Hand-over after a visit to an operator that places delivery robots in hotels, runs them itself and repairs them.

They want an indoor delivery robot with locked compartments that takes food, drinks and parcels from the front desk to guest rooms. They need 300 a year.

**Load.** 30 kg and at least 90 litres in all, for two to four rooms a trip. No guest may reach another's order. Guests often have their hands full, so the doors must open by themselves, and must not hurt a hand. No load floor below 300 mm.

**Building.** Passages are 700 mm wide, and the robot must turn on the spot in a 900 mm lift. Height 1200 mm at most, length 700 mm at most. Ramps reach 5 degrees, sills 10 mm and lift gaps 30 mm. Some corridors end in open stairs.

**Driving.** At least 1 m/s. Fully loaded, it must stop within 0.5 m on a level floor, also when power fails. People lean on these machines: 75 N at the top, from any side, must not tip an empty one on a level floor.

**Energy.** Ten hours on a charge at an average of 60 W. The docks are already installed. They need two level contact bars on the robot, 80 x 10 mm, 42 mm apart between centres, midway 146 mm above the floor, with a 22 mm infrared window between them. They deliver 29.2 V at 8 A for a 25.6 V battery.

**Handling and repair.** Mass 55 kg, for two people and a van. With a flat battery, staff must be able to push it aside for 15 minutes. One technician repairs it in a back corridor with hand tools. Panels get scuffed, and drinks get spilt on top and inside: half a litre inside must stay there while the robot stands level.

We have the usual machining, sheet-metal, welding, plastics and assembly shops, and suppliers for castings, mouldings, extrusions, rubber, springs, electronics and surface treatment.

The designer's answer:

## What the corridor and the guest ask

I estimate 62 kg empty, so 92 kg loaded. A 5 degree ramp then pulls with 92 × 9.81 × sin 5° = 79 N. A push at the top acts on a 1.2 m lever. These two cases and the 900 mm lift settle the base. The height limit and the 300 mm load floor settle the cabins.

## Choices that shape the robot

| Question | Taken | Rejected | Why it loses |
|---|---|---|---|
| Where to drive | two wheels at mid length, castors at the corners | driven axle in line with the rear castors | turning circle 1104 mm instead of 727; the lift has 900 |
| Keeping the tyres loaded | each drive wheel shares a rocking carrier with a front castor | rigid frame | at the foot of a 5 degree ramp the drive wheels hang about 9.5 mm clear |
| | | sprung drive wheels | set for the empty robot's 230 N, they need a friction of 0.34 on the ramp when loaded, not 0.23 |
| Four orders | two cabins, each with a removable upright divider | four stacked trays | the same 690 mm of height, less 70 mm of structure between levels, leaves about 120 mm clear each |
| Doors | two half-width leaves per cabin | one full-width leaf | it sweeps about 450 mm from its hinge instead of 240, and cannot keep two guests apart |

## Six wheels on the floor, and only a short nod

The carriers pivot 100 mm ahead of the axle. The pivots carry 221/321 of the weight and the tyres 121/221 of that, so the tyres have 38%, empty or loaded: 340 N at 92 kg. The carriers are milled from 25 mm aluminium and rock 6 degrees each way between rubber buffers.

Free carriers have a price. A forward push would tip the robot about their pivots, which lie 100 mm up, at 62 × 9.81 × 0.1 / 1.1 = 55 N. The rear castors therefore stand on two arms, tied by a bar. When both rear castors unload, the arms drop and swing struts behind horns on the carriers. The base is then rigid after a nod of about one degree, and tips only about the front castors, at about 100 N.

Sideways, the drive tyres stand further in than the castors. The effective edge is 0.38 × 155 + 0.62 × 185 = 174 mm out, which gives 62 × 9.81 × 0.174 / 1.2 = 88 N.

## Driving, stopping, stairs

Each 140 mm hub motor needs 79 × 0.07 / 2 = 2.8 N m on the ramp and is rated at 6, with a peak of 15. At 164 rpm it runs at 1.2 m/s.

Spring-applied brakes of 8 N m give 2 × 8 / 0.07 = 229 N. At a friction of 0.6 the tyres pass only 204 N, so the floor sets the stop: 1.2² × 92 / (2 × 204) = 0.32 m.

At each end, two range sensors look out of the slot between base and cabins, 25 degrees down, at floor about 650 mm beyond the castors. Forwards, that is twice the stopping distance. In reverse, a stop from 1.2 m/s within it takes 92 × 1.2² / (2 × 0.65) = 102 N, half of the 204 N above, though such a stop takes some load off the tyres. Two more sensors look straight down in front while the robot creeps; the rear corners have none.

The lidar looks out through the same slot. The cable trunk behind it blocks roughly 90 degrees to the rear.

## Cabins and doors

Load floors lie 344 and 724 mm up. Each liner holds about 53 litres (375 × 473 × 310 mm, less its rounded corners). If all of a cabin's 147 N stood on one 60 mm web of the 4 mm floor plate, over 366 mm, the stress would be 13 450 / 160 = 84 MPa; the sheet yields at about 193.

A self-locking worm motor of 1 N m turns each leaf through 20:30 gears at 40 degrees a second. The leaf gets 1.4 N m, or 6 N at its free edge, 240 mm from the hinge. A clutch slips at 2.5 N m, or 10 N there. Forces rise towards the hinge, where the leaf's tail is soft rubber. Spring-thrown bolts keep the leaves locked without power.

Each divider's front edge reaches from floor to roof between the leaves, with gaps of about 5 mm. A shut leaf would lap this edge alone by only about 1 mm, and a guest could pull it out. Two wings therefore stand out 16 mm from it, behind the leaves' ribs and steel arms, so that one locked leaf laps them by 12 mm. They leave each order a mouth about 170 mm wide. Staff pull the divider out by them, as a finger hole would open a way to the next order. An 8 mm stile stiffens each leaf's free edge: 50 N at mid height bend it by 50 × 285³ / (48 × 2300 × 3100) = 3.4 mm between its ends. The bolt holds only the upper end. At the lower corner 50 N twist the 10 mm door shaft, and the corner gives by 50 × 205² × 308 / (77 000 × 982) = 8.6 mm.

A sill keeps spills in the liner. The lid's recess drains to the rear through two tubes, and a rim guards the electronics well under the screen pod.

## What each piece is made of

At 300 robots a year, large covers suit vacuum forming on simple tools, which asks for draft, round corners and routed openings. A left leaf is a right one turned upside down, so one tool serves all four. Both trims also share a tool.

| Pieces | Material | Process |
|---|---|---|
| Shells, leaves, skins, trims, collar, lid, pod, liners | ABS | vacuum formed, routed |
| Light band | opal polycarbonate | vacuum formed, routed |
| Cover ribs, leaf stiles, dividers and their wings, sills, slot deck | ABS sheet | routed |
| Chassis plate, 3 mm | S235 | laser-cut, powder coated |
| Top, floor and roof plates, 5 and 4 mm | 5052-H32 | laser-cut, tapped |
| Cabin walls, small brackets | 5052-H32 | laser-cut, bent or rolled |
| Wheel carriers, castor arms | 6061-T6 | milled from plate |
| Posts, pillars, skin blocks | 6061-T6 | bar, cut and tapped |
| Waist columns | 11SMnPb30 | turned, zinc plated |
| Pivot pins, door shafts, clutch hubs | stainless 303 | turned |
| Door gears; pinions | brass C360; stainless 303 | turned, hobbed |
| Door arms | S235 | laser-cut, reamed |
| Battery tray, straps, motor brackets | DC01 | laser-cut, bent |
| Charging bars | brass C360 | milled, silver plated |
| Finger lips | EPDM | compression-moulded |

Hub motors, castors, door motors, latches, battery, computers, screen and sensors are bought.

## Power and cables

The 25.6 V, 24 Ah pack lies low in the middle and holds 614 Wh. A power board carries the main fuses and relays. The stop button opens the wheel and door relays and drops the brakes.

A separate 0.3 Ah pack feeds only the brake release. Two coils draw about 0.19 A each at its voltage, so it lasts about 45 minutes.

Cables rise through the trunk at the back of the slot and then behind the side skins; those of the doors plug in at each cabin.

## Building it and opening it again

The base is built upwards from the chassis plate and closed by the top plate. The cabins follow one by one, then lid and pod. Liners, back walls and skins go on last, so eight screws open a cabin from behind. The lidar comes out downwards and forwards once the front shell is off.

The battery is the slow job. It must rise 68 mm to pass over the motion computer, and has 83 mm above its sockets.

## Check against the brief

| Target | Verdict |
|---|---|
| 30 kg | met with 15 kg in each cabin, 84 MPa at the floor's web |
| 90 litres | met, about 106 |
| Two to four orders, kept apart | number met; keeping them apart to be tested, with a hard pull on the divider and on a shut leaf's free edge, above all at its lower corner, which no bolt holds; 12 mm of lap and gaps of about 5 mm worked out, before the leaf gives |
| Load floor above 300 mm | met, 344 |
| 700 mm passage | met, 561 wide |
| Length 700, height 1200 mm | length met, 611; height not shown, as it is 1199 with only 1 mm in hand for the formed covers, which stray up to 1.25 mm: the pod must be lowered |
| Turn in 900 mm | met, 727 |
| 5 degree ramp | met on floors with a friction above about 0.25, as the climb shifts weight to the rear |
| 10 mm sill, 30 mm gap | to be tested; the sill needs a friction of about 0.6 |
| 1 m/s | met, 1.2 |
| Stop in 0.5 m | to be tested; 0.32 m worked out, 0.49 at a friction of 0.4, both before the brakes' delay: each 10 ms adds 12 mm, so the supplier must state it and the top speed be set to suit |
| 75 N at the top | to be tested; 88 N worked out, sideways |
| Open stairs | forwards and in reverse to be tested; turning beside an edge missed, as nothing looks straight down at the rear corners |
| Ten hours at 60 W | battery met only when new, 10.2 h; it falls short once about 2% of its capacity is gone, so a larger one must go in; the draw is to be tested, as electronics, light and brakes alone can take 51 W |
| Dock contacts | met, bars of 80 x 10 mm, 42 mm apart, midway 146 mm up, with a 22 mm window |
| 55 kg | missed, about 62 |
| Pushing with a flat battery | met, about 45 minutes |
| Half a litre inside, level | met, 0.8 litre |
| Spills on top | to be tested |
| Doors open by themselves | met, 100 degrees in 2.5 s |
| Doors safe for hands | to be tested |
| Repair with hand tools | panels, liners and lidar met, with eight screws for a cabin and four for a base shell; battery to be tested, as are the trims and light band, which need a cabin lifted off |

The extra mass comes with two full cabin frames and the tilt lock. At least 7 kg, and whatever the larger battery adds, must come out, first from the cabin frames and the steel chassis plate, whose strength must then be worked out again; at 55 kg the sideways limit falls to 88 × 55 / 62 = 78 N. That leaves 3 N for any lean on tyres and buffers, so the castors must also move outwards.

There is no contact bumper, and the lidar sees little behind. The base needs a pressure-sensitive strip round both shells that cuts the wheel motors and drops the brakes, clear of the charging bars and out of the dock's reach, which must be measured first. It also needs range sensors at the rear for people, and floor sensors at the rear corners, for which the reserve pack must make room. How slowly the robot must then reverse has to be worked out.

Two points stay open until the operator has answered: a spill can run over the sill on a ramp, and with a flat battery the cabins stay locked until the robot is docked or they are opened from behind.

The model below still lacks the strip, the rear sensors for people, the floor sensors at the rear corners, the lighter frame, the lower pod, the larger battery and the wider castor track. I will not release it for building until all seven are in.

design.py (build123d, millimetres) builds the pieces and their assembly, and ends with product, the parts list, where each made piece names the folder of its shop programs. Its other words: bodies: what moves as one, the first standing still; joins: how the copies of a body hold; joints: a tree, each at 0 in the pose drawn; stops: copies that meet at the end of a range; couples: gears, screws, belts and cables; rolls: how it runs on the floor; springs: their two ends; cables: drawn only; order: each copy with the way it comes from, and how far; show: about six seconds of the product at work; along: threaded on before the wire is fixed; carries: the load of its use; yearly: how many are made in a year; spec: the ratings, loads, sizes and flows of such a product; drives: what moves each axis; tools: tool points with their payload. Part 1 of 4:

FILE: design.py
"""Hotel delivery robot: a differential-drive base, two equal cabins with four powered leaves, and a screen pod. The doors face -y."""
import functools
import math

from build123d import *


# Plans: half width, half depth, corner centre x and y, corner radius. All four sides bow outward.
BASE = (280, 305, 188, 212, 80)
CABIN = (244, 270, 175, 198, 56)
CREST = (200, 236, 143, 178, 50)

# Covers. A profile is rows of (inset from the plan, height, blend radius), from the bottom up.
WALL = 3
SKIRT_Z, SHOULDER_Z, SHELL_GAP = 38, 276, 1
SHELL_ROWS = [(-1, 20, 0), (2, 92, 5), (9, 101, 5), (18.5, 236, 6), (25, 241, 5), (57, 284, 0)]
CABIN_HALF, CABIN_Z, CABIN_PITCH = 164.5, 499, 380
SKIN_ROWS = [(15, -176.5, 0), (0, -161.5, 5), (0, 161.5, 5), (15, 176.5, 0)]
CENTRE_GAP, SEAM_Y, SEAM_GAP, SEAM_BEVEL = 1.5, -188, 2, 2.5
REAR_SEAM_X = 160
WAIST = 190  # from a cabin's middle to the floor of its trim
COVER_GAP = 2.5  # over and under the leaves: twice what the formed covers stray
PANEL_WALL, BOND = 3.12, 0.18  # the shallow leaf and rear skin thin less in forming; bond line
TRIM_ROWS = [(24, -WAIST, 5), (8, -176, 5), (7, -155, 0)]
BAND_ROWS = [(1.5, 155, 0), (2.5, 170, 5), (19, 182, 5), (21.5, WAIST, 3.5)]
COLLAR_ROWS = [(17, 162, 5), (-15, 180, 5), (-17.5, 245, 0)]
BAND_OPENING, COLLAR_OPENING, TAB_W = 30, 22, 24

# Lid: its edge and crest sweep up towards the front and the rear: (y where the rise starts, y where it ends, rise)
LID_OVERHANG, LID_LIP = 21, 4.5
EDGE_Z, EDGE_RISES = 1071, [(-222, -292, 18), (203, 292, 42)]
CREST_Z, CREST_RISES = 1104, [(-120, -215, 12), (170, 255, 38)]
CREST_SHIFT, RECESS_Z = 21, 1089
WELL_W, WELL_D, WELL_Y, WELL_R, WELL_DRAFT = 264, 230, 100, 25, 8  # electronics well under the pod
WELL_SIDE_HOLE, WELL_HOLE_Z = 24, 1066
WELL_RIM_OUT, WELL_RIM_FRONT_H, WELL_RIM_REAR_H = 4, 16.5, 28  # the rim stands higher than the lid's crest, level or on a ramp
DRAIN_AT, DRAIN_D, DRAIN_BORE, DRAIN_Z, DRAIN_SOCKET, DRAIN_L = (173, 140), 8, 6, 1076, (6, 16), 130  # the recess drains on each side of the pod

# Pod and screen
SCREEN_Y, SCREEN_Z, SCREEN_TILT = 69, 1154, 26
WINDOW_W, WINDOW_H, WINDOW_R, WINDOW_BEVEL = 250, 138, 3.5, 1.5
POD_FACE_W, POD_BELOW, POD_ABOVE, POD_FLARE = 300, 118, 105, 11
POD_FRONT, POD_REAR, POD_HEEL_Y, POD_HEEL_Z = -50, 236, 230, 1141
POD_HEEL_R, POD_CORNER_R, POD_CHIN_R, POD_EDGE_R = 45, 40, 20, 6
FACE_CAMERA_V, FACE_CAMERA_HOLE = -90, 11
SCREEN_W, SCREEN_H, SCREEN_T = 262, 150, 10  # cover glass of a 10.8 inch module
RAIL_X, RAIL_W, RAIL_L, RAIL_SCREWS = 137, 10, 80, 56
POD_BRACKET_X, POD_BRACKET_W, POD_BRACKET_T, POD_BRACKET_Y, POD_FOOT_L, POD_SCREWS_V = 98, 26, 3, 200, 70, (50, 68)
POD_FOOT_SCREWS_Y = (140, 160)
STOP_AT, STOP_HOLE, RELEASE_AT, BUTTON_HOLE = (0, 30), 16.2, (52, 34), 12.2  # on the pod's back
SOCKET_AT = (52, 62)  # service socket on the pod's back
SPEAKER_AT, GRILLE, GRILLE_PITCH, GRILLE_HOLE = (-52, 48), (6, 4), 7, 3
HEAD_COMPUTER_Y = 86  # leaves 47 for USB plugs in front of it
AERIAL, AERIAL_Y, AERIAL_Z = (90, 16, 1.5), 135, 1120  # inside the pod's left flank, 20 or more from metal
NOTCH_W, NOTCH_Y, NOTCH_Z, NOTCH_R, COLLAR_CAMERA_Z = 20, -264, 187, 3, 174  # camera notch in the collar

# Front of the base: heights from the docking window
DOCK_Z, DOCK_WINDOW_D, DOCK_BEVEL = 146, 22, 1.5
BAR_L, BAR_H, BAR_R, BAR_EDGE_R, BAR_PITCH, PROUD = 80, 10, 4, 1.5, 42, 2.5
BAR_DEPTH, BAR_SCREWS, BAR_THREAD, STUD_U, STUD_L, STUD_HOLE = 10, 40, 6, 32, 6, 7
SONAR_D, SONAR_PITCH, SONAR_RISE, FRONT_PLAY = 26, 33, 61, 0.4
CARRIER_W, CARRIER_LOW, CARRIER_HIGH, CARRIER_R, CARRIER_BACK = 92, -32, 79, 6, 12.5

# Slot over the base
DECK_Z, DECK_T, DECK_INSET = 273, 3, 58.5
SEAL_T, SEAL_W, SEAL_GRIP = 6, 8, 1.5  # foam seals the deck to the shells, the posts and the lidar
POST_X, POST_Y, POST_D = 177, 199, 36
TRUNK_W, TRUNK_D, TRUNK_Y, TRUNK_R, TRUNK_DRAFT, TRUNK_GAP = 352, 56, 135, 24, 3, 0.5
RISER_X, RISER_HOLE = 130, 36
BUTTON_AT, SWITCH_AT, PANEL_CUT = (136, -224), (-115, -220), (40, 16)
LIDAR_Y, LIDAR_D, LIDAR_SCREWS = -60, 62, 35
LIDAR_HOLE, LIDAR_PLATE, LIDAR_PLATE_SCREWS = 66, (104, 50, 2), 90  # the lidar comes out downward on its plate, once the front shell is off
STAIR_AT, STAIR_DIP, STAIR_TOE = (128, -182), 25, 9  # at each end two sensors look out of the slot at the floor, 650 beyond the castors and outside their tracks
STAIR_SENSOR, STAIR_SCREWS, STAIR_SLOT, STAIR_SLOT_Y = (36, 12, 8), 24, (28, 38), -27
STAIR_T, STAIR_FOOT, STAIR_LEG, STAIR_FOOT_HOLE, STAIR_LEG_HOLE = 1.5, 24, 20, 17, 13
DECK_SCREWS = [(-90, -110), (90, -110), (-60, TRUNK_Y), (60, TRUNK_Y)]

# Chassis
CASTOR_X, CASTOR_Y, HOOD_D, GUARD_Z, GUARD_R = 197, 221, 70, 3, 5
CASTOR_TRAIL, HOOD_Z, GUARD_T = 12, 18, 1.5  # below the hood hangs a soft toe guard that folds on a sill
CASTOR_WHEEL_D, CASTOR_H = 75, 98
CASTOR_HEX_H, CASTOR_RACE_H, CASTOR_STEM_L, CASTOR_THREAD = 9, 5, 20, 23  # the hexagon takes a standard 17 mm spanner
CASTOR_ROOM = (143, 172, 54)  # room for a castor as it swivels and rises
CLIFF_AT, CLIFF_HOLE, CLIFF_L = (125, -250), 12.2, 30  # floor sensors ahead of the castors
CHASSIS_Z, CHASSIS_T, CHASSIS_INSET = 74, 3, 7
TOP_Z, TOP_T, TOP_INSET = 246, 5, 40
TOP_WINDOWS = [(0, 40, 220, 110), (0, -185, 240, 90), (175, 5, 70, 150), (-175, 5, 70, 150)]  # x, y, width, depth; none lies over the power board
EAVE_W, EAVE_T, EAVE_FRONT, EAVE_KNEE, EAVE_TIP, EAVE_SCREW_AT = 230, 1, 238, 258, (277, 215), (80, 246)  # it sheds a leak behind the power board
PILLAR_D, PILLAR_L, THREAD_DEPTH, END_CHAMFER = 26, 88, 20, 0.8  # one hangs from the top plate over each castor, with a buffer
TOMMY_D, TOMMY_Z = 8, 40  # a bar holds the pillar while its screw is tightened
RIB_T, SHELL_RIB_IN, SHELL_SCREW_IN, SHELL_SCREW_AT = 8, 24, 15, (120, 110)
END_RIB_HALF, SIDE_RIB_REACH = 136, 160  # the shells' ribs stop short of the castors
BATTERY_W, BATTERY_L, BATTERY_H, BATTERY_Y = 170, 260, 115, 20
PACK_SOCKET, PACK_GAUGE, PACK_SWITCH = (-58, 110), (-58, -110), (-30, -110)  # the pack's three sockets, from its middle
RESERVE, RESERVE_AT, RESERVE_HOLES = (33, 65, 32), (-122, 232), 73  # the pack that lifts the brakes when the battery is dead
TRAY_T, TRAY_Z, TRAY_HALF, TRAY_REACH, TRAY_SCREW_X, STRAP_Y, STRAP_W = 1.5, 38, 88, 112, 103, (-60, 100), 30
STRAP_PAD_X, STRAP_PAD_L, STRAP_PAD_T, STRAP_PAD_SQUEEZE = 68, 25, 6, 2  # each strap presses the pack down through two foam pads
POWER_BOARD, POWER_Y, POWER_HOLES, POWER_LIFT = (200, 110), 212, (188, 98), 8
BASE_COMPUTER_Y, COMPUTER, COMPUTER_HOLES = -185, (150, 100, 30), (162, 70)
FAN_AT, FAN_BORE, FAN_HOLES = (132, -142), 57, 50
RESISTOR_X, RESISTOR_Y, RESISTOR_HOLES = 140, 130, 62
BOARD_T, BOARD_R, BOARD_HOLE = 1.6, 3, 3.2

# Drive wheels and suspension. On each side a rocking carrier holds the drive wheel and the front castor, so that all six wheels
# follow a ramp of 7 degrees, and the drive wheels take two fifths of the weight, empty or loaded.
WHEEL_X, WHEEL_D, WHEEL_W = 155, 140, 50
AXLE_D, AXLE_FLATS, AXLE_BORE, AXLE_END = 17, 12, 7.5, 57
PIVOT_Y, PIVOT_Z, ROCK = -100, 100, 6  # the low pivot keeps the tyres loaded in reverse and in a stop
PIVOT_D, PIVOT_PLAY, PIVOT_END_PLAY, SPIGOT_D, SPIGOT_L, SPIGOT_PLAY, PIVOT_THREAD = 20, 0.05, 0.3, 12, 15, 0.04, 16
PIVOT_POST_T, PIVOT_POST_W, PIVOT_FOOT_THREAD, PIVOT_BOSS_R = 16, 25, 15, 18
WHEEL_CARRIER_T, LEG_W, LEG_R, CARRIER_NOSE, CARRIER_NOSE_R, CARRIER_H, CARRIER_HEEL_H = 25, 50, 9, 15, 10, 32, 16
WHEEL_ROOM, LEG_ROOM, CABLE_SLOT, CLIP_X, CLIP_REACH = (58, 164), (44, 84), (56, 50), 140, 11  # the motor's cable stays 9 clear of the chassis
BUSH_SEAT, BUSH_L, PIVOT_FLANGE = 23, 10, (30, 1.5)
SEAT_R, CAP_L, CAP_T, CAP_SCREW_Y, CAP_THREAD, CLAMP_GAP = 3.2, 54, 12, 17, 16, 0.4
ROCKER_BUFFER_D, ROCKER_BUFFER_H = 20, 15

# Pitch lock. The rear castors stand on two tied arms, which the robot's weight holds up against their buffers. Each arm carries a strut
# whose head lies just under the beak of a wheel carrier's horn. If a push or a stop unloads both rear castors, the arms drop and swing
# the struts behind the beaks: after a nod of one degree the carriers are locked, and the robot leans on its front castors.
REAR_PIVOT_Y, DROOP, BELLY_REACH, BELLY_R = 110, 3.5, 47, 3  # an arm's belly ends its drop on the chassis
STRUT_ANGLE, STRUT_D, STRUT_L, STRUT_BOSS, STRUT_BOSS_W, STRUT_THREAD = 35, 10, 130, 48, 24, 21
LOCK_GAP, LOCK_CLEAR = 2.5, 2  # from a strut's head to the beak: along the strut, as set by its thread, and across it
BEAK_H, HORN_THROAT, HORN_NECK, HORN_ROOT = 10, 27, 41, 48
TIE_W, TIE_Y = 16, 186
SPRING_D, SPRING_WIRE, SPRING_COILS, SPRING_FREE = 25, 1.5, 3, 30  # round each rear buffer, it presses the arm down with 20 N

# Cabin frame, about the cabin's middle
PLATE_IN, PLATE_T, PLATE_INSET = 158, 4, 8
FLOOR_WINDOWS = [(x, y, 100, 150) for x in (-80, 80) for y in (-100, 110)]
ROOF_WINDOWS = [(-112, -110, 80, 150), (112, -110, 80, 150), (0, 20, 130, 200), (0, 190, 140, 70), (0, -200, 110, 40)]  # every socket of the door board faces one
WALL_X, WALL_T, WALL_FRONT, WALL_REAR, FLANGE_X, NOSE_HALF = 197, 2, -130, 185, 173, 135
JAMB_Y, JAMB_X = -192, 225
WALL_WINDOWS = [(-35, 0, 110, 110), (105, 0, 110, 220)]
STACK_X, STACK_Y, STACK_L = 183, (-112, 165), 25
COLUMN_FLATS, COLUMN_NECK, COLUMN_STUD, COLUMN_THREAD, COLUMN_RELIEF = 17, 12, 12, 13, (4.7, 2)
NECK_HOLE, SLEEVE_D, SLEEVE_BORE, SLEEVE_SQUEEZE = 12.6, 18, 11, 0.5  # the covers lie loose round the columns' necks, under rubber sleeves
BACK_Y, BACK_T, BACK_R, BACK_HALF, BACK_FRONT, BACK_SCREW_Y, BACK_SCREW_Z = 252, 1.5, 61, 142, 161, 173, 100  # the back wall braces a cabin sideways
BACK_DIAMOND, BACK_CORNER, TONGUE_W, TONGUE_PLAY = (105, 108), (50, 122, 126), 40, 0.2
SLOT_X, SLOT_Y, SLOT_W, SLOT_L = 207, 60, 16, 64  # cable way
LEAD_HOLE_Y, LEAD_HOLE = -30, 16  # motor leads
SADDLE_Z, SADDLE_H = -130, 18
SKIN_RIB_T, SKIN_RIB_IN, SKIN_RIB_FRONT, RIB_PLAY = 10, 24, -122, 1
SKIN_HOLE, SKIN_WASHER_D, SKIN_WASHER_T = 6, 12, 1.6  # a skin floats 1 each way on its M4 screws; a pin through these holes locates its ribs while they are bonded
FORK_IN, FORK_Y, FORK_ANGLE, FORK_SLIDE = 14.5, -112, 7, 14  # a side skin slides forward on to two pins
FIX_ANGLE, EAR_IN, BLOCK_IN, BLOCK_W, BLOCK_ENDS, BLOCK_SCREW_U = 20, 11, 19, 12, (-5, 14), 8  # the skins' screws, in the rear corners
LINER_X, LINER_FRONT, LINER_REAR, LINER_CORNER, LINER_BLEND, LINER_DRAFT, LINER_WALL = 194, -229, 251, 60, 40, 3, 2.5
LINER_PLAY, LINER_PIN_X, PAD_W, PAD_T = 0.8, 130, 40, 18  # a foam pad on the rear skin keeps the liner against two pins
GUIDE_W, GUIDE_H, GUIDE_WEB, GUIDE_END = 9, 13, 8, 202
SILL_T, SILL_H, SILL_HALF = 4, 7.5, 168  # with its sill a tub holds 0.8 litre
DIVIDER_T, DIVIDER_PLAY, DIVIDER_NOSE, DIVIDER_NOSE_HALF, DIVIDER_STEP = 4, 1, -264, 154.5, -230
WING_W, WING_Y = 16, -244  # the divider's wings lie 2 behind the leaves' ribs and arms, so that one shut leaf holds it
STRIP_IN, STRIP_W, STRIP_H = 10, 4, 7
DOOR_BOARD, DOOR_BOARD_Y, DOOR_BOARD_HOLES, DOOR_BOARD_LIFT = (120, 80), -130, (110, 70), 8

# Door hinge and drive, for the right leaf
HINGE_X, HINGE_Y, SWING, TAIL_R = 215, -161, 100, 4
LIP_W, LIP_T, LIP_ROOT, LIP_FOOT, LIP_FOOT_HALF = 14, 1.5, 2, 10, 138  # a leaf's tail is soft rubber, so that no hard edge comes within 12 of the side skin
SHAFT_D, JOURNAL_D, SHAFT_PLAY, SHAFT_HALF = 10, 8, 0.04, 161
ARM_T, ARM_BORE, BUSH_FLANGE, END_PLAY, DOOR_BUSH_SEAT, SWITCH_PITCH, SWITCH_GAP = 5, 10.03, 1, 0.6, 10, 0.5, 0.7
NECK_R, SPOKE_ANGLE, SPOKE_W, NECK_ENDS, ARM_HUB_R = (33, 43), 176, 12, (250, 285), 10
TOOTH_L, TOOTH_W, OPEN_STOP_AT, OPEN_SWITCH_AT, SHUT_SWITCH_AT = 22, 9, (19.5, 147), (15, 120), (75, -233.5)
RAIL_OUT, RAIL_IN, RAIL_FROM, RAIL_TAIL, RAIL_SCREW_IN, RAIL_SCREWS_X, RAIL_SCREW_ANGLE = 4, 20, 6, -202, 12, (60, 150), -25
SHIM_T, SHIM_SLOT_ANGLE = 1, -45  # a shim of 0.5 with one of 1.5 sets a leaf higher or lower between its arms
LATCH_X, LATCH_Y, LATCH_D, LATCH_STROKE, LATCH_BITE, LATCH_SCREWS, EAR_R = 32, -239, 8, 5.5, 3.5, 26, 8.5
LATCH_BEVEL, LATCH_LAND = 30, 0.7  # a leaf that is pushed shut lifts the bolt by its bevel
BUFFER_X, BUFFER_D, BUFFER_STEM = 54, 8, 5
MODULE, GEAR_TEETH, PINION_TEETH, BACKLASH, GEAR_Z, GEAR_T = 1, 30, 20, 0.1, 112, 6
HUB_D, HUB_FLANGE_D, HUB_FLANGE_T, HUB_COLLAR_D, HUB_COLLAR_L, HUB_TOP, HUB_RELIEF_D, LINING_T = 14, 26, 3, 16, 10, 20, 12.6, 1
PRESSURE_T, DISC_FREE_H, DISC_SPRING_H = 2.5, 1.8, 1.4  # pressed 0.4, the disc gives 600 N and the clutch slips at 2.5 N m
PIN_D, HUB_BORE, HUB_PITCH, HUB_RELIEF_L, HUB_CHAMFER = 3, 10.1, 1, 2, 0.7
PINION_HUB_D, PINION_HUB_L, PINION_BORE = 14, 8, 6.03
MOTOR_Z, MOTOR_SHAFT, MOTOR_FLAT, MOTOR_BUSH_HOLE, MOTOR_HOLES, MOTOR_OFFSET = 100, 6, 5.5, 10.1, (18, 33), 8.5  # 46 x 32 worm gearmotor
BRACKET_T, BRACKET_X, BRACKET_TOP, BRACKET_SCREW_Z, BRACKET_SCREWS = 1.5, 231, 130, 122, 28
HOOK_PLAY, HOOK_W, HOOK_TIP = 0.2, 5, 4  # the bracket hooks round the clutch's collar, which sets the gears' centres within 0.25

# Holes for screws and clinch nuts
CLEAR = {3: 3.4, 4: 4.5, 6: 6.6, 8: 9}
CLINCH = {4: (5.4, 7.9, 2), 6: (8.7, 11, 4)}  # shank, body, height
STOP_PIN_D, STOP_PIN_L, SUNK_D, PILOT_D, SMALL_WASHER_T = 5, 8, 6.7, 2.3, 0.8
WASHER_D, WASHER_T = 18, 1.6  # ISO 7093, for M6
THICK_WASHER_D, THICK_WASHER_T = 17, 3  # DIN 7349, for M6

LEAD_IN = 0.4
PITCH = {3: 0.5, 4: 0.7, 6: 1, 8: 1.25, 10: 1.5}
TAP_DRILL = {3: 2.5, 4: 3.3, 6: 5, 8: 6.8, 10: 8.5}

# Where the plugs stand on the two boards
POWER_PLUGS = {"left wheel": (-72, -42), "right wheel": (72, -42), "left resistor": (-90, -22), "right resistor": (90, -22), "battery": (-52, -4), "doors": (86, 14), "charge": (75, -2), "bus": (-76, 47), "button": (-58, 47), "fan": (-44, 47), "stop": (22, 47), "computer": (-30, 46), "head": (-18, 46), "reserve": (-85, 6)}
DOOR_PLUGS = {"power in": (51, 24), "power out": (51, 10), "right motor": (54, -4), "right shut": (40, -34), "right open": (54, -18), "right latch": (22, -34), "bus in": (-54, 24), "bus out": (-54, 10), "left motor": (-54, -4), "left shut": (-40, -34), "left open": (-54, -18), "left latch": (-22, -34), "light": (0, 34)}
PEG_D, PEG_PITCH, PEG_OFFSET = 3, 27.4, 2.3  # Mega-Fit
MAIN_FUSE_AT, MAIN_FUSE_PEG = (-30, -4), 2.4  # ATO holder
CABLE_BEND = 3.3  # radius, in diameters

# Sizes that follow from those above
CHASSIS_TOP, TOP_TOP, DECK_TOP = CHASSIS_Z + CHASSIS_T, TOP_Z + TOP_T, DECK_Z + DECK_T
PLATE_OUT = PLATE_IN + PLATE_T
UPPER_Z = CABIN_Z + CABIN_PITCH
ROOF_Z = UPPER_Z + PLATE_OUT
WELL_Z = ROOF_Z + WALL
PIVOT_POST_L, POST_L = TOP_Z - CHASSIS_TOP, CABIN_Z - PLATE_OUT - TOP_TOP
BUFFER_Z = TOP_Z - PILLAR_L - ROCKER_BUFFER_H
TRUNK_H = CABIN_Z - WAIST - DECK_TOP - TRUNK_GAP
STRAP_Z = TRAY_Z + TRAY_T + BATTERY_H + STRAP_PAD_T - STRAP_PAD_SQUEEZE
AXLE_Z = WHEEL_D / 2
CAP_Z = AXLE_Z - AXLE_FLATS / 2
PIVOT_L = WHEEL_CARRIER_T + 2 * PIVOT_FLANGE[1] + PIVOT_END_PLAY
CARRIER_TOP = CASTOR_H + CARRIER_H
TIE_L = 2 * CASTOR_X + WHEEL_CARRIER_T
COLUMN_L = CABIN_PITCH - 2 * PLATE_OUT
GUIDE_L = GUIDE_END - LINER_FRONT - SILL_T
LINER_H = PLATE_IN - LINER_PLAY / 2
BLOCK_H = SKIN_RIB_T + 2 * RIB_PLAY
RIB_Z = PLATE_IN - BLOCK_H / 2
TAIL_Y = SEAM_Y - SEAM_GAP / 2 - LIP_W
ARM_OUT = PLATE_IN - BUSH_FLANGE - END_PLAY / 2
ARM_IN, ARM_Z = ARM_OUT - ARM_T, ARM_OUT - ARM_T / 2
LEAF_RIB_OUT = ARM_IN - SHIM_T
SWITCH_FACE = ARM_OUT + SWITCH_GAP - PLATE_OUT
MOTOR_Y = HINGE_Y + MODULE * (GEAR_TEETH + PINION_TEETH) / 2
BRACKET_Y = MOTOR_Y + MOTOR_OFFSET
HOOK_GAP = HUB_COLLAR_D + HOOK_PLAY
BRACKET_L = 2 * (BRACKET_Y - HINGE_Y) - HOOK_GAP
HUB_BOTTOM = -LINING_T - HUB_FLANGE_T - HUB_COLLAR_L
PIN_Z = HUB_BOTTOM + HUB_COLLAR_L / 2
SIDES = (1, -1)
LOW = (Align.CENTER, Align.CENTER, Align.MIN)
HIGH = (Align.CENTER, Align.CENTER, Align.MAX)


def sind(angle):
    return math.sin(math.radians(angle))


def cosd(angle):
    return math.cos(math.radians(angle))


def corners(x, y):
    return [(i * x, j * y) for j in (-1, 1) for i in SIDES]


def grid(pitch, x=0, y=0):
    return [(x + u, y + v) for u, v in corners(pitch[0] / 2, pitch[1] / 2)]


def both(points):
    return [(side * x, y) for side in SIDES for x, y in points]


def about_hinge(radius, angle):
    return (HINGE_X + radius * cosd(angle), HINGE_Y + radius * sind(angle))


def bow_centre(half, u, v, r):
    """Centre of a side's arc, on the axis through that side."""
    return ((half - r) ** 2 - u * u - v * v) / (2 * (half - r - u))


def side_x(plan, inset, y):
    a, b, cx, cy, r = plan
    centre = bow_centre(a, cx, cy, r)
    return centre + math.sqrt((a - inset - centre) ** 2 - y * y)


def end_y(plan, inset, x):
    a, b, cx, cy, r = plan
    return side_x((b, a, cy, cx, r), inset, x)


def plan_arcs(plan, inset, z=0):
    """The eight arcs of a plan, anticlockwise from the right side."""
    a, b, cx, cy, r = plan
    c = Vector(cx, cy)
    p = c + (c - Vector(bow_centre(a, cx, cy, r), 0)).normalized() * (r - inset)
    q = c + (c - Vector(0, bow_centre(b, cy, cx, r))).normalized() * (r - inset)
    m = c + (p + q - c * 2).normalized() * (r - inset)
    half = [(p.X, -p.Y), (a - inset, 0), (p.X, p.Y), (m.X, m.Y), (q.X, q.Y), (0, b - inset), (-q.X, q.Y), (-m.X, m.Y)]
    points = [Vector(side * x, side * y, z) for side in SIDES for x, y in half]
    return [Edge.make_three_point_arc(points[k], points[k + 1], points[(k + 2) % 16]) for k in range(0, 16, 2)]


def plan_face(plan, inset, z=0):
    return Face(Wire(plan_arcs(plan, inset, z)))


def inset_at(rows, z):
    (u0, z0, _), (u1, z1, _) = next(pair for pair in zip(rows, rows[1:]) if pair[1][1] >= z)
    return u0 + (u1 - u0) * (z - z0) / (z1 - z0)


def beside(rows, t):
    """The line that runs t to the right of rows (u, v, radius), with concentric blends."""
    ways = [(Vector(b[:2]) - Vector(a[:2])).normalized() for a, b in zip(rows, rows[1:])]
    out = []
    for (u, v, radius), a, b in zip(rows, [ways[0], *ways], [*ways, ways[-1]]):
        shift = Vector(a.Y + b.Y, -a.X - b.X) * (t / (1 + a.dot(b)))
        out.append((u + shift.X, v + shift.Y, radius and radius + math.copysign(t, a.cross(b).Z)))
    return out


def plan_body(plan, rows, wall=0):
    """The solid inside a profile carried round a plan; with wall, the room inside that wall."""
    rows = beside([(999, rows[0][1], 0), *rows, (999, rows[-1][1], 0)], wall)[1:-1]
    with BuildPart() as body:
        add(Solid.make_loft([Wire(plan_arcs(plan, inset, z)) for inset, z, _ in rows], ruled=True))
        for _, z, radius in rows:
            if radius >= 1:
                fillet([e for e in body.edges() if abs((e @ 0).Z - z) + abs((e @ 1).Z - z) < 0.001], radius)
    return body.part


def span(x0, x1, y0, y1, z0, z1):
    return Solid.make_box(x1 - x0, y1 - y0, z1 - z0, Plane((x0, y0, z0)))


def mouths(part, d):
    """The round edges of that diameter."""
    return [e for e in part.edges().filter_by(GeomType.CIRCLE) if abs(2 * e.radius - d) < 0.001]


def bent_section(rows, t):
    """Section of bent sheet: rows (u, v, radius) give one face, and the metal lies t to their right."""
    with BuildSketch() as section:
        line = [*rows, *beside(rows, t)[::-1]]
        add(Face(Wire.make_polygon([row[:2] for row in line])))
        for u, v, radius in line:
            if radius:
                fillet(section.vertices().sort_by_distance((u, v, 0))[0], radius)
    return section.sketch


def swept_z(z, rises, y):
    """A height that rises in an S-curve over each of the given stretches of y."""
    steps = [(min(max((y - y0) / (y1 - y0), 0), 1), rise) for y0, y1, rise in rises]
    return z + sum(rise * s * s * (3 - 2 * s) for s, rise in steps)


# Planes and patterns that several pieces share
FRONT_LEAN = math.degrees(math.atan2(SHELL_ROWS[3][0] - SHELL_ROWS[2][0], SHELL_ROWS[3][1] - SHELL_ROWS[2][1]))
FRONT = Plane((0, inset_at(SHELL_ROWS, DOCK_Z) - BASE[1], DOCK_Z), (1, 0, 0), (0, -cosd(FRONT_LEAN), sind(FRONT_LEAN)))
POD_FACE = Plane((0, SCREEN_Y, SCREEN_Z), (1, 0, 0), (0, -sind(SCREEN_TILT), cosd(SCREEN_TILT)))
POD_RIDGE = POD_FACE.from_local_coords((0, POD_ABOVE, 0))
BACK_TILT = math.degrees(math.atan2(POD_RIDGE.Z - POD_HEEL_Z, POD_HEEL_Y - POD_RIDGE.Y))
POD_BACK = Plane((0, POD_HEEL_Y, POD_HEEL_Z), (-1, 0, 0), (0, sind(BACK_TILT), cosd(BACK_TILT)))
COLLAR_EYE = Plane((0, inset_at(COLLAR_ROWS, COLLAR_CAMERA_Z) - CABIN[1], COLLAR_CAMERA_Z), (1, 0, 0), (0, COLLAR_ROWS[0][1] - COLLAR_ROWS[1][1], COLLAR_ROWS[1][0] - COLLAR_ROWS[0][0]))
BARS = [(0, -BAR_PITCH / 2), (0, BAR_PITCH / 2)]
SONARS = both([(SONAR_PITCH / 2, SONAR_RISE)])
POD_SIDES = [Plane(POD_FACE.from_local_coords((side * POD_FACE_W / 2, 0, 0)), z_dir=POD_FACE.x_dir * side * cosd(POD_FLARE) + POD_FACE.z_dir * sind(POD_FLARE)) for side in SIDES]
POSTS, CASTORS = corners(POST_X, POST_Y), corners(CASTOR_X, CASTOR_Y)
FRONT_CASTORS, REAR_CASTORS = CASTORS[:2], CASTORS[2:]
PIVOT_POSTS = [at for y in (PIVOT_Y, REAR_PIVOT_Y) for at in both([(CASTOR_X + side * (PIVOT_L + PIVOT_POST_T) / 2, y) for side in SIDES])]
BUFFER_REACH = ((PIVOT_Z - CHASSIS_TOP - ROCKER_BUFFER_H) * cosd(ROCK) - PIVOT_Z + CASTOR_H) / sind(ROCK) - ROCKER_BUFFER_D / 2
ROCKER_BUFFERS = both([(CASTOR_X, PIVOT_Y - BUFFER_REACH)])
STRUT_REACH = (REAR_PIVOT_Y - PIVOT_Y) * cosd(STRUT_ANGLE)  # there the beak moves straight along the strut
CLIFFS = both([CLIFF_AT])
STAIRS = [Rot(0, 0, turn) * Pos(side * STAIR_AT[0], STAIR_AT[1]) * Rot(0, 0, side * STAIR_TOE) for turn in (0, 180) for side in SIDES]
STAIR_FEET = [tuple((place * Pos(*at)).position)[:2] for place in STAIRS for at in both([(STAIR_SCREWS / 2, -STAIR_FOOT_HOLE)])]
STAIR_EYE = Plane((0, STAIR_LEG_HOLE * sind(STAIR_DIP), -STAIR_LEG_HOLE * cosd(STAIR_DIP)), (1, 0, 0), (0, -cosd(STAIR_DIP), -sind(STAIR_DIP)))
LIDAR_FEET, LIDAR_PLATE_FEET = grid((LIDAR_SCREWS, LIDAR_SCREWS), 0, LIDAR_Y), both([(LIDAR_PLATE_SCREWS / 2, LIDAR_Y)])
EAVE_SCREWS, DRAINS = both([EAVE_SCREW_AT]), both([DRAIN_AT])
POWER_SCREWS = [*grid(POWER_HOLES), (0, -POWER_HOLES[1] / 2), (0, POWER_HOLES[1] / 2)]
POWER_FEET = [(x, POWER_Y + y) for x, y in POWER_SCREWS]
RISERS = both([(RISER_X, TRUNK_Y)])
SHELL_SCREWS = both([(SHELL_SCREW_AT[0], -end_y(BASE, SHELL_SCREW_IN, SHELL_SCREW_AT[0])), (side_x(BASE, SHELL_SCREW_IN, SHELL_SCREW_AT[1]), -SHELL_SCREW_AT[1])])
ALL_SHELL_SCREWS = SHELL_SCREWS + [(-x, -y) for x, y in SHELL_SCREWS]
TRAY_SCREWS = both([(TRAY_SCREW_X, y) for y in STRAP_Y])
RESISTOR_SCREWS = both([(RESISTOR_X, RESISTOR_Y + side * RESISTOR_HOLES / 2) for side in SIDES])
RESERVE_SCREWS = [(RESERVE_AT[0], RESERVE_AT[1] + side * RESERVE_HOLES / 2) for side in SIDES]
CHASSIS_TAPS = {3: POWER_FEET + RESISTOR_SCREWS + RESERVE_SCREWS, 6: ROCKER_BUFFERS}
CHASSIS_NUTS = grid(COMPUTER_HOLES, 0, BASE_COMPUTER_Y) + grid((FAN_HOLES, FAN_HOLES), *FAN_AT) + TRAY_SCREWS
CLIP_Y = POWER_Y + POWER_PLUGS["right wheel"][1]
CLIP_SCREWS = both([(CLIP_X, CLIP_Y + CLIP_REACH)])
TOP_TAPS = DECK_SCREWS + CLIP_SCREWS + LIDAR_PLATE_FEET + EAVE_SCREWS
BAR_HOLES = [*both([(BAR_SCREWS / 2, 0)]), (STUD_U, 0)]
STACK = both([(STACK_X, y) for y in STACK_Y])
HINGES = both([(HINGE_X, HINGE_Y)])
FIX = Location((CABIN[2], CABIN[3], 0), (0, 0, -FIX_ANGLE))  # its y runs out along the screw
EAR_V, BLOCK_V = CABIN[4] - BLOCK_IN, CABIN[4] - BLOCK_IN - BLOCK_W / 2
BLOCK_SCREWS = both([tuple((FIX * Pos(BLOCK_SCREW_U, BLOCK_V)).position)[:2]])
FORK_AT = (side_x(CABIN, FORK_IN, FORK_Y), FORK_Y)
ROOF_PINS = both([about_hinge(*OPEN_STOP_AT)]) + both([FORK_AT])
FLOOR_PINS = ROOF_PINS + both([(LINER_PIN_X, LINER_FRONT - STOP_PIN_D / 2)])
SLOTS = both([(SLOT_X, SLOT_Y)])
LEAF_SCREWS = [*((x, -end_y(CABIN, RAIL_SCREW_IN, x)) for x in RAIL_SCREWS_X), (CABIN[2] + (CABIN[4] - RAIL_SCREW_IN) * cosd(RAIL_SCREW_ANGLE), -CABIN[3] + (CABIN[4] - RAIL_SCREW_IN) * sind(RAIL_SCREW_ANGLE))]
SENSORS = both([SHUT_SWITCH_AT, about_hinge(*OPEN_SWITCH_AT)])
BUFFERS = both([(BUFFER_X, -end_y(CABIN, RAIL_IN + BUFFER_D / 2, BUFFER_X))])
LEAD_HOLES = both([(SLOT_X, LEAD_HOLE_Y)])
LATCHES = both([(LATCH_X, LATCH_Y)])
LATCH_HOLES = [(x + side * LATCH_SCREWS / 2, y) for x, y in LATCHES for side in SIDES]
POD_FEET = both([(POD_BRACKET_X, y) for y in POD_FOOT_SCREWS_Y])
LID_SCREWS = grid(COMPUTER_HOLES, 0, HEAD_COMPUTER_Y) + POD_FEET
POD_SCREWS = both([(POD_BRACKET_X, v) for v in POD_SCREWS_V])
GRILLE_HOLES = [(SPEAKER_AT[0] + (i - (GRILLE[0] - 1) / 2) * GRILLE_PITCH, SPEAKER_AT[1] + (j - (GRILLE[1] - 1) / 2) * GRILLE_PITCH) for j in range(GRILLE[1]) for i in range(GRILLE[0])]
DOOR_BOARD_SCREWS = grid(DOOR_BOARD_HOLES, 0, DOOR_BOARD_Y)
ROOF_TAPS = {4: LID_SCREWS + BLOCK_SCREWS, 5: SENSORS}
BRACKET_HOLES = [(BRACKET_Y + side * BRACKET_SCREWS / 2, BRACKET_SCREW_Z) for side in SIDES]
BACK_HOLES = [(BACK_SCREW_Y, end * BACK_SCREW_Z) for end in SIDES]


# Base covers
@functools.cache
def shell_body(wall=0):
    return plan_body(BASE, SHELL_ROWS, wall)


@functools.cache
def shell_half():
    with BuildPart() as shell:
        add(shell_body())
        add(shell_body(WALL), mode=Mode.SUBTRACT)
        add(span(-BASE[1], BASE[1], -2 * BASE[1], -SHELL_GAP / 2, SKIRT_Z, SHOULDER_Z), mode=Mode.INTERSECT)
    return shell.part


def front_openings():
    with BuildSketch() as openings:
        with Locations(BARS):
            RectangleRounded(BAR_L + FRONT_PLAY, BAR_H + FRONT_PLAY, BAR_R + FRONT_PLAY / 2)
        with Locations(SONARS):
            Circle((SONAR_D + FRONT_PLAY) / 2)
        Circle((DOCK_WINDOW_D + FRONT_PLAY) / 2)
    return openings.sketch


def make_front_shell():
    with BuildPart() as shell:
        add(shell_half())
        with BuildSketch(FRONT):
            add(front_openings())
        extrude(amount=2 * WALL, both=True, mode=Mode.SUBTRACT)
        with Locations(FRONT):  # bevel round the docking window
            Cone(DOCK_WINDOW_D / 2, DOCK_WINDOW_D / 2 + 2 * DOCK_BEVEL, 2 * DOCK_BEVEL, mode=Mode.SUBTRACT)
    return shell.part


def make_rear_shell():
    with BuildPart() as shell:
        add(shell_half())
    return shell.part


def shell_rib(x0, x1, y0, y1):
    """The stretch of a rib round the shell's inside that lies within a box."""
    with BuildPart() as rib:
        with BuildSketch():
            add(plan_face(BASE, inset_at(SHELL_ROWS, CHASSIS_Z) + WALL))
            add(plan_face(BASE, SHELL_RIB_IN), mode=Mode.SUBTRACT)
            with Locations((x0, y0)):
                Rectangle(x1 - x0, y1 - y0, align=Align.MIN, mode=Mode.INTERSECT)
            with Locations(SHELL_SCREWS):
                Circle(CLEAR[4] / 2, mode=Mode.SUBTRACT)
        extrude(amount=RIB_T / 2, both=True)
    return rib.part


def make_shell_rib():
    return shell_rib(-END_RIB_HALF, END_RIB_HALF, -BASE[1], 0)


def make_shell_side_rib():
    return shell_rib(0, BASE[0], -SIDE_RIB_REACH, -RIB_T)


def make_contact_carrier():
    with BuildPart() as carrier:
        with BuildSketch(Plane.XY.offset(-CARRIER_BACK)):
            with Locations((0, (CARRIER_LOW + CARRIER_HIGH) / 2)):
                RectangleRounded(CARRIER_W, CARRIER_HIGH - CARRIER_LOW, CARRIER_R)
        extrude(amount=CARRIER_BACK)
        add(FRONT.location.inverse() * shell_body(WALL), mode=Mode.INTERSECT)
        with BuildSketch(Plane.XY.offset(PROUD - BAR_DEPTH)):
            add(front_openings())
        extrude(amount=BAR_DEPTH, mode=Mode.SUBTRACT)
        with BuildSketch():
            with Locations(SONARS):
                Circle((SONAR_D + FRONT_PLAY) / 2)
            Circle((DOCK_WINDOW_D + FRONT_PLAY) / 2)
            with Locations(grid((BAR_SCREWS, BAR_PITCH))):
                Circle(CLEAR[3] / 2)
            with Locations([(STUD_U, v) for _, v in BARS]):
                Circle(STUD_HOLE / 2)
        extrude(amount=-CARRIER_BACK, mode=Mode.SUBTRACT)
    return carrier.part


def make_charging_bar():
    with BuildPart() as bar:
        with BuildSketch():
            RectangleRounded(BAR_L, BAR_H, BAR_R)
        extrude(amount=BAR_DEPTH)
        fillet(bar.edges().group_by(Axis.Z)[-1], BAR_EDGE_R)
        with Locations(BAR_HOLES):
            Cylinder(1.5, BAR_THREAD, align=LOW, mode=Mode.SUBTRACT)
            Cylinder(1.25, BAR_THREAD + 1.5, align=LOW, mode=Mode.SUBTRACT)
    return bar.part


def make_slot_deck():
    with BuildPart() as deck:
        with BuildSketch():
            add(plan_face(BASE, DECK_INSET))
            for d, points in ((POST_D + 1, POSTS), (RISER_HOLE, RISERS), (CLEAR[4], DECK_SCREWS), (LIDAR_D + 2, [(0, LIDAR_Y)]), (BUTTON_HOLE, [BUTTON_AT])):
                with Locations(points):
                    Circle(d / 2, mode=Mode.SUBTRACT)
            with Locations(SWITCH_AT):
                RectangleRounded(*PANEL_CUT, 2, mode=Mode.SUBTRACT)
        extrude(amount=DECK_T)
    return deck.part


def trunk_body(wall=0, over=0):
    shrink = wall * (1 / cosd(TRUNK_DRAFT) - sind(TRUNK_DRAFT) / cosd(TRUNK_DRAFT))
    with BuildPart() as body:
        with BuildSketch(Plane.XY.offset(wall)):
            RectangleRounded(TRUNK_W - 2 * shrink, TRUNK_D - 2 * shrink, TRUNK_R - shrink)
        extrude(amount=TRUNK_H + over, taper=-TRUNK_DRAFT)
        fillet(body.edges().group_by(Axis.Z)[0], 4 - wall)
    return body.part


def make_cable_trunk():
    with BuildPart() as trunk:
        add(trunk_body())
        add(trunk_body(WALL), mode=Mode.SUBTRACT)
        for d, points in ((RISER_HOLE, RISERS), (CLEAR[4], DECK_SCREWS[2:])):
            with Locations([(x, 0) for x, _ in points]):
                Cylinder(d / 2, 4 * WALL, mode=Mode.SUBTRACT)
    return trunk.part


# Chassis
def make_chassis_plate():
    with BuildPart() as plate:
        with BuildSketch():
            add(plan_face(BASE, CHASSIS_INSET))
            with Locations((0, BATTERY_Y)):
                RectangleRounded(2 * TRAY_HALF + 4, BATTERY_L + 2, 2, mode=Mode.SUBTRACT)
            for x, size, radius in ((WHEEL_X, WHEEL_ROOM, 5), (CASTOR_X - 5, LEG_ROOM, 5), (WHEEL_X + AXLE_END + 10, CABLE_SLOT, 15)):
                with Locations(both([(x, 0)])):
                    RectangleRounded(*size, radius, mode=Mode.SUBTRACT)
            with Locations(corners(CASTOR_ROOM[0] + BASE[0] / 2, CASTOR_ROOM[1] + BASE[0] / 2)):
                RectangleRounded(BASE[0], BASE[0], CASTOR_ROOM[2], mode=Mode.SUBTRACT)
            for d, points in ((CLEAR[8], PIVOT_POSTS), (FAN_BORE, [FAN_AT]), (CLIFF_HOLE, CLIFFS), *CHASSIS_TAPS.items(), (CLINCH[4][0], CHASSIS_NUTS + ALL_SHELL_SCREWS)):
                with Locations(points):
                    Circle(d / 2, mode=Mode.SUBTRACT)
        extrude(amount=CHASSIS_T)
    return plate.part


def make_top_plate():
    with BuildPart() as plate:
        with BuildSketch():
            add(plan_face(BASE, TOP_INSET))
            for x, y, w, d in TOP_WINDOWS:
                with Locations((x, y)):
                    RectangleRounded(w, d, 15, mode=Mode.SUBTRACT)
            for d, points in ((CLEAR[8], CASTORS + PIVOT_POSTS + POSTS), (RISER_HOLE, RISERS), (LIDAR_HOLE, [(0, LIDAR_Y)]), (LEAD_HOLE, [BUTTON_AT]), (4, TOP_TAPS)):
                with Locations(points):
                    Circle(d / 2, mode=Mode.SUBTRACT)
        extrude(amount=TOP_T)
    return plate.part


def make_lidar_plate():
    w, d, t = LIDAR_PLATE
    with BuildPart() as plate:
        with BuildSketch():
            RectangleRounded(w, d, 8)
            Circle(LEAD_HOLE / 2, mode=Mode.SUBTRACT)
            with Locations([(x, y - LIDAR_Y) for x, y in LIDAR_FEET + LIDAR_PLATE_FEET]):
                Circle(CLEAR[4] / 2, mode=Mode.SUBTRACT)
        extrude(amount=t)
    return plate.part


EAVE_ROWS = [(EAVE_FRONT, TOP_Z, 0), (EAVE_KNEE, TOP_Z, 2 * EAVE_T), (*EAVE_TIP, 0)]
STAIR_ROWS = [(-STAIR_FOOT, 0, 0), (0, 0, 2 * STAIR_T), (STAIR_LEG * sind(STAIR_DIP), -STAIR_LEG * cosd(STAIR_DIP), 0)]


def make_drip_eave():
    with BuildPart() as eave:
        with BuildSketch(Plane.YZ):
            add(bent_section(EAVE_ROWS, EAVE_T))
        extrude(amount=EAVE_W / 2, both=True)
        with Locations([(x, y, TOP_Z) for x, y in EAVE_SCREWS]):
            Cylinder(CLEAR[4] / 2, 4 * EAVE_T, mode=Mode.SUBTRACT)
    return eave.part


def make_sensor_bracket():
    """Hangs from z = 0, under the lower floor, and aims a stair sensor."""
    with BuildPart() as bracket:
        with BuildSketch(Plane.YZ):
            add(bent_section(STAIR_ROWS, STAIR_T))
        extrude(amount=STAIR_SENSOR[0] / 2, both=True)
        with Locations(Pos(0, -STAIR_FOOT_HOLE), STAIR_EYE.location):
            with GridLocations(STAIR_SCREWS, 0, 2, 1):
                Cylinder(CLEAR[3] / 2, 4 * STAIR_T, mode=Mode.SUBTRACT)
    return bracket.part


def blind_thread(size, depth):
    """The room of a chamfered, tapped hole that runs down from z = 0."""
    with BuildPart() as room:
        Cylinder(size / 2, depth, align=HIGH)
        Cylinder(TAP_DRILL[size] / 2, depth + 3 * PITCH[size], align=HIGH)
        Cone(size / 2, size / 2 + LEAD_IN, LEAD_IN, align=HIGH)
    return room.part

def tapped_bar(d, length, low, high):
    """A round bar, chamfered, with a blind metric thread in each end."""
    with BuildPart() as bar:
        Cylinder(d / 2, length, align=LOW)
        chamfer(bar.edges().filter_by(GeomType.CIRCLE), END_CHAMFER)
        for end, size in ((Plane.XY.reverse(), low), (Plane.XY.offset(length), high)):
            with Locations(end):
                add(blind_thread(size, THREAD_DEPTH), mode=Mode.SUBTRACT)
    return bar.part


def make_pillar():
    with BuildPart() as pillar:
        add(tapped_bar(PILLAR_D, PILLAR_L, 6, 8))
        with Locations((0, 0, TOMMY_Z)):
            Cylinder(TOMMY_D / 2, 2 * PILLAR_D, rotation=(0, 90, 0), mode=Mode.SUBTRACT)
    return pillar.part


def make_post():
    return tapped_bar(POST_D, POST_L, 8, 8)


def make_pivot_post():
    with BuildPart() as post:
        with BuildSketch():
            Rectangle(PIVOT_POST_T, PIVOT_POST_W)
        extrude(amount=PIVOT_POST_L)
        with Locations((0, 0, PIVOT_Z - CHASSIS_TOP)):
            Cylinder(SPIGOT_D / 2, 2 * PIVOT_POST_T, rotation=(0, 90, 0), mode=Mode.SUBTRACT)  # H7
        chamfer(mouths(post, SPIGOT_D), END_CHAMFER)
        for end, depth in ((Plane.XY.reverse(), PIVOT_FOOT_THREAD), (Plane.XY.offset(PIVOT_POST_L), THREAD_DEPTH)):
            with Locations(end):
                add(blind_thread(8, depth), mode=Mode.SUBTRACT)
    return post.part


def make_pivot_pin():
    """Its shoulders space the two posts, and set the end play of a carrier or castor arm."""
    with BuildPart() as pin:
        Cylinder((PIVOT_D - PIVOT_PLAY) / 2, PIVOT_L)
        Cylinder((SPIGOT_D - SPIGOT_PLAY) / 2, PIVOT_L + 2 * SPIGOT_L)
        chamfer(mouths(pin, PIVOT_D - PIVOT_PLAY) + [e for e in pin.edges() if abs(e.center().Z) > PIVOT_L / 2 + SPIGOT_L - 0.01], LEAD_IN)
        with Locations([end.offset(PIVOT_L / 2 + SPIGOT_L) for end in (Plane.XY, Plane.XY.reverse())]):
            add(blind_thread(6, PIVOT_THREAD), mode=Mode.SUBTRACT)
    return pin.part


def along_strut(u, v):
    """The point (y, z) that lies u along a strut from the rear pivot, and v above its axis."""
    return (REAR_PIVOT_Y - u * cosd(STRUT_ANGLE) + v * sind(STRUT_ANGLE), PIVOT_Z + u * sind(STRUT_ANGLE) + v * cosd(STRUT_ANGLE))


def horn_foot(u):
    """Where a line across the strut, u beyond its head, meets the carrier's top."""
    return along_strut(STRUT_REACH + u, (CARRIER_TOP - PIVOT_Z - (STRUT_REACH + u) * sind(STRUT_ANGLE)) / cosd(STRUT_ANGLE))


def rounded_outline(rows, origin):
    """A side view from its corners (y, z, radius), anticlockwise, about an origin."""
    points = [(y - origin[0], z - origin[1], 0) for y, z, _ in rows]
    with BuildSketch() as outline:
        add(Face(Wire.make_polygon(points)))
        for point, (_, _, radius) in zip(points, rows):
            if radius:
                fillet(outline.vertices().sort_by_distance(point)[0], radius)
    return outline.sketch


def make_wheel_carrier():
    """Lies flat: x along the robot, y up from the axle, z along the axle. The front castor screws into its nose."""
    foot, nose, boss, beak = CAP_Z + CLAMP_GAP, -CASTOR_Y - CARRIER_NOSE, PIVOT_Z - PIVOT_BOSS_R, CAP_HEAD[STRUT_D][0] / 2 + LOCK_CLEAR
    horn = [(*along_strut(STRUT_REACH + u, beak + v), radius) for u, v, radius in ((HORN_THROAT, 0, LEG_R), (LOCK_GAP, 0, 0.5), (LOCK_GAP, BEAK_H, 1), (HORN_NECK, BEAK_H, 20))]
    rows = [(LEG_W / 2, foot, 0), (LEG_W / 2, CASTOR_H + CARRIER_HEEL_H, 20), (PIVOT_Y / 2, CARRIER_TOP, 40), (*horn_foot(HORN_THROAT), LEG_R), *horn, (*horn_foot(HORN_ROOT), 20)]
    rows += [(nose, CARRIER_TOP, CARRIER_NOSE_R), (nose, CASTOR_H, 2)]
    rows += [(PIVOT_Y + side * share * PIVOT_BOSS_R, z, LEG_R) for side in (-1, 1) for share, z in ((0.5, boss), (1, CASTOR_H))[::side]]
    rows += [(-LEG_W / 2, CASTOR_H, LEG_R), (-LEG_W / 2, foot, 0)]
    with BuildPart() as carrier:
        with BuildSketch() as outline:
            add(rounded_outline(rows, (0, AXLE_Z)))
            with Locations((0, AXLE_FLATS / 2)):  # seat for the axle's flats
                Rectangle(AXLE_D + 0.4, 2 * AXLE_FLATS, align=(Align.CENTER, Align.MAX), mode=Mode.SUBTRACT)
            fillet([v for v in outline.vertices() if abs(v.Y - AXLE_FLATS / 2) < 0.01], SEAT_R)
            with Locations((PIVOT_Y, PIVOT_Z - AXLE_Z)):
                Circle(BUSH_SEAT / 2, mode=Mode.SUBTRACT)  # H7
        extrude(amount=WHEEL_CARRIER_T / 2, both=True)
        chamfer(mouths(carrier, BUSH_SEAT), LEAD_IN)
        with Locations([Plane.XZ.offset(AXLE_Z - foot) * Pos(x, 0) for x in (-CAP_SCREW_Y, CAP_SCREW_Y)]):
            add(blind_thread(6, CAP_THREAD), mode=Mode.SUBTRACT)
        with Locations(Plane.XZ.offset(AXLE_Z - CASTOR_H) * Pos(-CASTOR_Y, 0)):
            add(blind_thread(10, CASTOR_THREAD), mode=Mode.SUBTRACT)
    return carrier.part


STRUT_SEAT = Plane((0, 0, 0), (0, 0, 1), (-cosd(STRUT_ANGLE), sind(STRUT_ANGLE), 0)).offset(STRUT_BOSS)
CASTOR_ARM_THREADS = [
    (STRUT_SEAT, STRUT_D, STRUT_THREAD),
    (Plane((CASTOR_Y - REAR_PIVOT_Y, CASTOR_H - PIVOT_Z, 0), z_dir=(0, -1, 0)), 10, CASTOR_THREAD),
    (Plane((TIE_Y - REAR_PIVOT_Y, CARRIER_TOP - PIVOT_Z, 0), z_dir=(0, 1, 0)), 6, CAP_THREAD),
]


def make_castor_arm():
    """Lies flat: x along the robot, y up from its pivot. A rear castor screws into its tail, and a strut into its nose."""
    tail, step = CASTOR_Y + CARRIER_NOSE, CASTOR_Y - CARRIER_NOSE
    knee, belly = REAR_PIVOT_Y + BELLY_REACH + BELLY_R, PIVOT_Z + (CHASSIS_TOP - PIVOT_Z + BELLY_R + BELLY_REACH * sind(DROOP)) / cosd(DROOP) - BELLY_R
    rows = [(REAR_PIVOT_Y - PIVOT_BOSS_R / 3, belly, PIVOT_BOSS_R), (knee, belly, BELLY_R), (knee, CASTOR_H, LEG_R), (tail, CASTOR_H, 2), (tail, BUFFER_Z, 2), (step, BUFFER_Z, 2), (step, CARRIER_TOP, LEG_R)]
    rows += [(REAR_PIVOT_Y - PIVOT_BOSS_R, CARRIER_TOP, LEG_R), *((*along_strut(STRUT_BOSS, side * STRUT_BOSS_W / 2), 2) for side in SIDES)]
    with BuildPart() as arm:
        with BuildSketch():
            add(rounded_outline(rows, (REAR_PIVOT_Y, PIVOT_Z)))
            Circle(BUSH_SEAT / 2, mode=Mode.SUBTRACT)  # H7
        extrude(amount=WHEEL_CARRIER_T / 2, both=True)
        chamfer(mouths(arm, BUSH_SEAT), LEAD_IN)
        for seat, size, depth in CASTOR_ARM_THREADS:
            with Locations(seat):
                add(blind_thread(size, depth), mode=Mode.SUBTRACT)
    return arm.part


def make_tie_bar():
    """It makes the two castor arms drop together, so that one castor in a dip locks nothing."""
    with BuildPart() as bar:
        Box(TIE_L, TIE_W, TIE_W)
        with Locations(both([(CASTOR_X, 0)])):
            Hole(CLEAR[6] / 2)
    return bar.part


def make_axle_cap():
    with BuildPart() as cap:
        with BuildSketch():
            RectangleRounded(WHEEL_CARRIER_T, CAP_L, 4)
            with Locations((0, CAP_SCREW_Y), (0, -CAP_SCREW_Y)):
                Circle(CLEAR[6] / 2, mode=Mode.SUBTRACT)
        extrude(amount=CAP_T)
    return cap.part


def ring(outside, bore, height):
    with BuildPart() as part:
        with BuildSketch():
            Circle(outside / 2)
            Circle(bore / 2, mode=Mode.SUBTRACT)
        extrude(amount=height)
    return part.part


TRAY_ROWS = [(TRAY_REACH, CHASSIS_TOP, 0), (TRAY_HALF, CHASSIS_TOP, 2), (TRAY_HALF, TRAY_Z, 2 + TRAY_T)]
STRAP_ROWS = [(TRAY_REACH, CHASSIS_TOP + TRAY_T, 0), (TRAY_HALF - 1, CHASSIS_TOP + TRAY_T, 2 + TRAY_T), (TRAY_HALF - 1, STRAP_Z, 2)]
TRAY_ROWS, STRAP_ROWS = [rows + [(-x, z, r) for x, z, r in rows[::-1]] for rows in (TRAY_ROWS, STRAP_ROWS)]


def hat(rows, length, holes_y):
    with BuildPart() as part:
        with BuildSketch(Plane.XZ):
            add(bent_section(rows, TRAY_T))
        extrude(amount=length / 2, both=True)
        with Locations([(x, y, CHASSIS_TOP) for x, y in both([(TRAY_SCREW_X, y) for y in holes_y])]):
            Cylinder(CLEAR[4] / 2, 6 * TRAY_T, mode=Mode.SUBTRACT)
    return part.part


def make_battery_tray():
    return hat(TRAY_ROWS, BATTERY_L, [y - BATTERY_Y for y in STRAP_Y])


def make_battery_strap():
    return hat(STRAP_ROWS, STRAP_W, [0])


def bare_board(size, holes):
    with BuildPart() as board:
        with BuildSketch():
            RectangleRounded(*size, BOARD_R)
            with Locations(holes):
                Circle(BOARD_HOLE / 2, mode=Mode.SUBTRACT)
        extrude(amount=BOARD_T)
    return board.part


def make_power_board():
    with BuildPart() as board:
        add(bare_board(POWER_BOARD, POWER_SCREWS))
        for side, hand in zip(SIDES, ("right", "left")):  # for the wheel plugs' pegs
            x, y = POWER_PLUGS[f"{hand} wheel"]
            with Locations([(x + end * PEG_PITCH / 2, y - side * PEG_OFFSET) for end in SIDES]):
                Cylinder(PEG_D / 2, 4 * BOARD_T, mode=Mode.SUBTRACT)
        with Locations(MAIN_FUSE_AT):
            Cylinder(MAIN_FUSE_PEG / 2, 4 * BOARD_T, mode=Mode.SUBTRACT)
    return board.part


def make_door_board():
    return bare_board(DOOR_BOARD, grid(DOOR_BOARD_HOLES))


# Cabin covers, about the cabin's middle
@functools.cache
def skin_body(wall=0):
    return plan_body(CABIN, SKIN_ROWS, wall)


def side_skin_body(wall=0):
    """The front edge turns in at 45 degrees, which lets the leaf's tail swing past it."""
    edge = (side_x(CABIN, SEAM_BEVEL, SEAM_Y), SEAM_Y + SEAM_GAP / 2, 0)
    with BuildPart() as body:
        add(skin_body(wall))
        with Locations(Location(edge, (0, 0, -45)) * Pos(-wall, 0)):
            Box(100, 200, 4 * CABIN_HALF, align=(Align.MIN, Align.CENTER, Align.CENTER), mode=Mode.SUBTRACT)
    return body.part


def panel_room():
    with BuildPart() as room:
        add(skin_body(WALL))
        with BuildSketch():
            add(plan_face(CABIN, PANEL_WALL))
        extrude(amount=WAIST, both=True, mode=Mode.INTERSECT)
    return room.part


def panel(outer, inner, x0, x1, y0, y1):
    with BuildPart() as part:
        add(outer)
        add(inner, mode=Mode.SUBTRACT)
        add(span(x0, x1, y0, y1, -CABIN_HALF, CABIN_HALF), mode=Mode.INTERSECT)
    return part.part


def make_leaf():
    return panel(skin_body(), panel_room(), CENTRE_GAP / 2, BASE[0], -BASE[1], TAIL_Y)


def make_finger_lip():
    """A soft blade that carries the leaf's face on to the seam. Its foot is bonded inside the leaf."""
    seat = PANEL_WALL + BOND
    with BuildPart() as lip:
        add(panel(skin_body(), skin_body(LIP_T), 0, BASE[0], TAIL_Y + BOND, TAIL_Y + LIP_W))
        with BuildSketch(Plane.YZ):  # its turned-in corners are rounded to clear the side skin
            with Locations((TAIL_Y + LIP_W, 0)):
                RectangleRounded(BASE[1], 2 * CABIN_HALF, TAIL_R, align=(Align.MAX, Align.CENTER))
        extrude(amount=BASE[0], mode=Mode.INTERSECT)
        with BuildSketch():
            add(band(LIP_T / 2, seat + LIP_T, 0, BASE[0], TAIL_Y + BOND, TAIL_Y + LIP_ROOT))
            add(band(seat, seat + LIP_T, 0, BASE[0], TAIL_Y - LIP_FOOT, TAIL_Y + LIP_ROOT))
        extrude(amount=LIP_FOOT_HALF, both=True)
    return lip.part
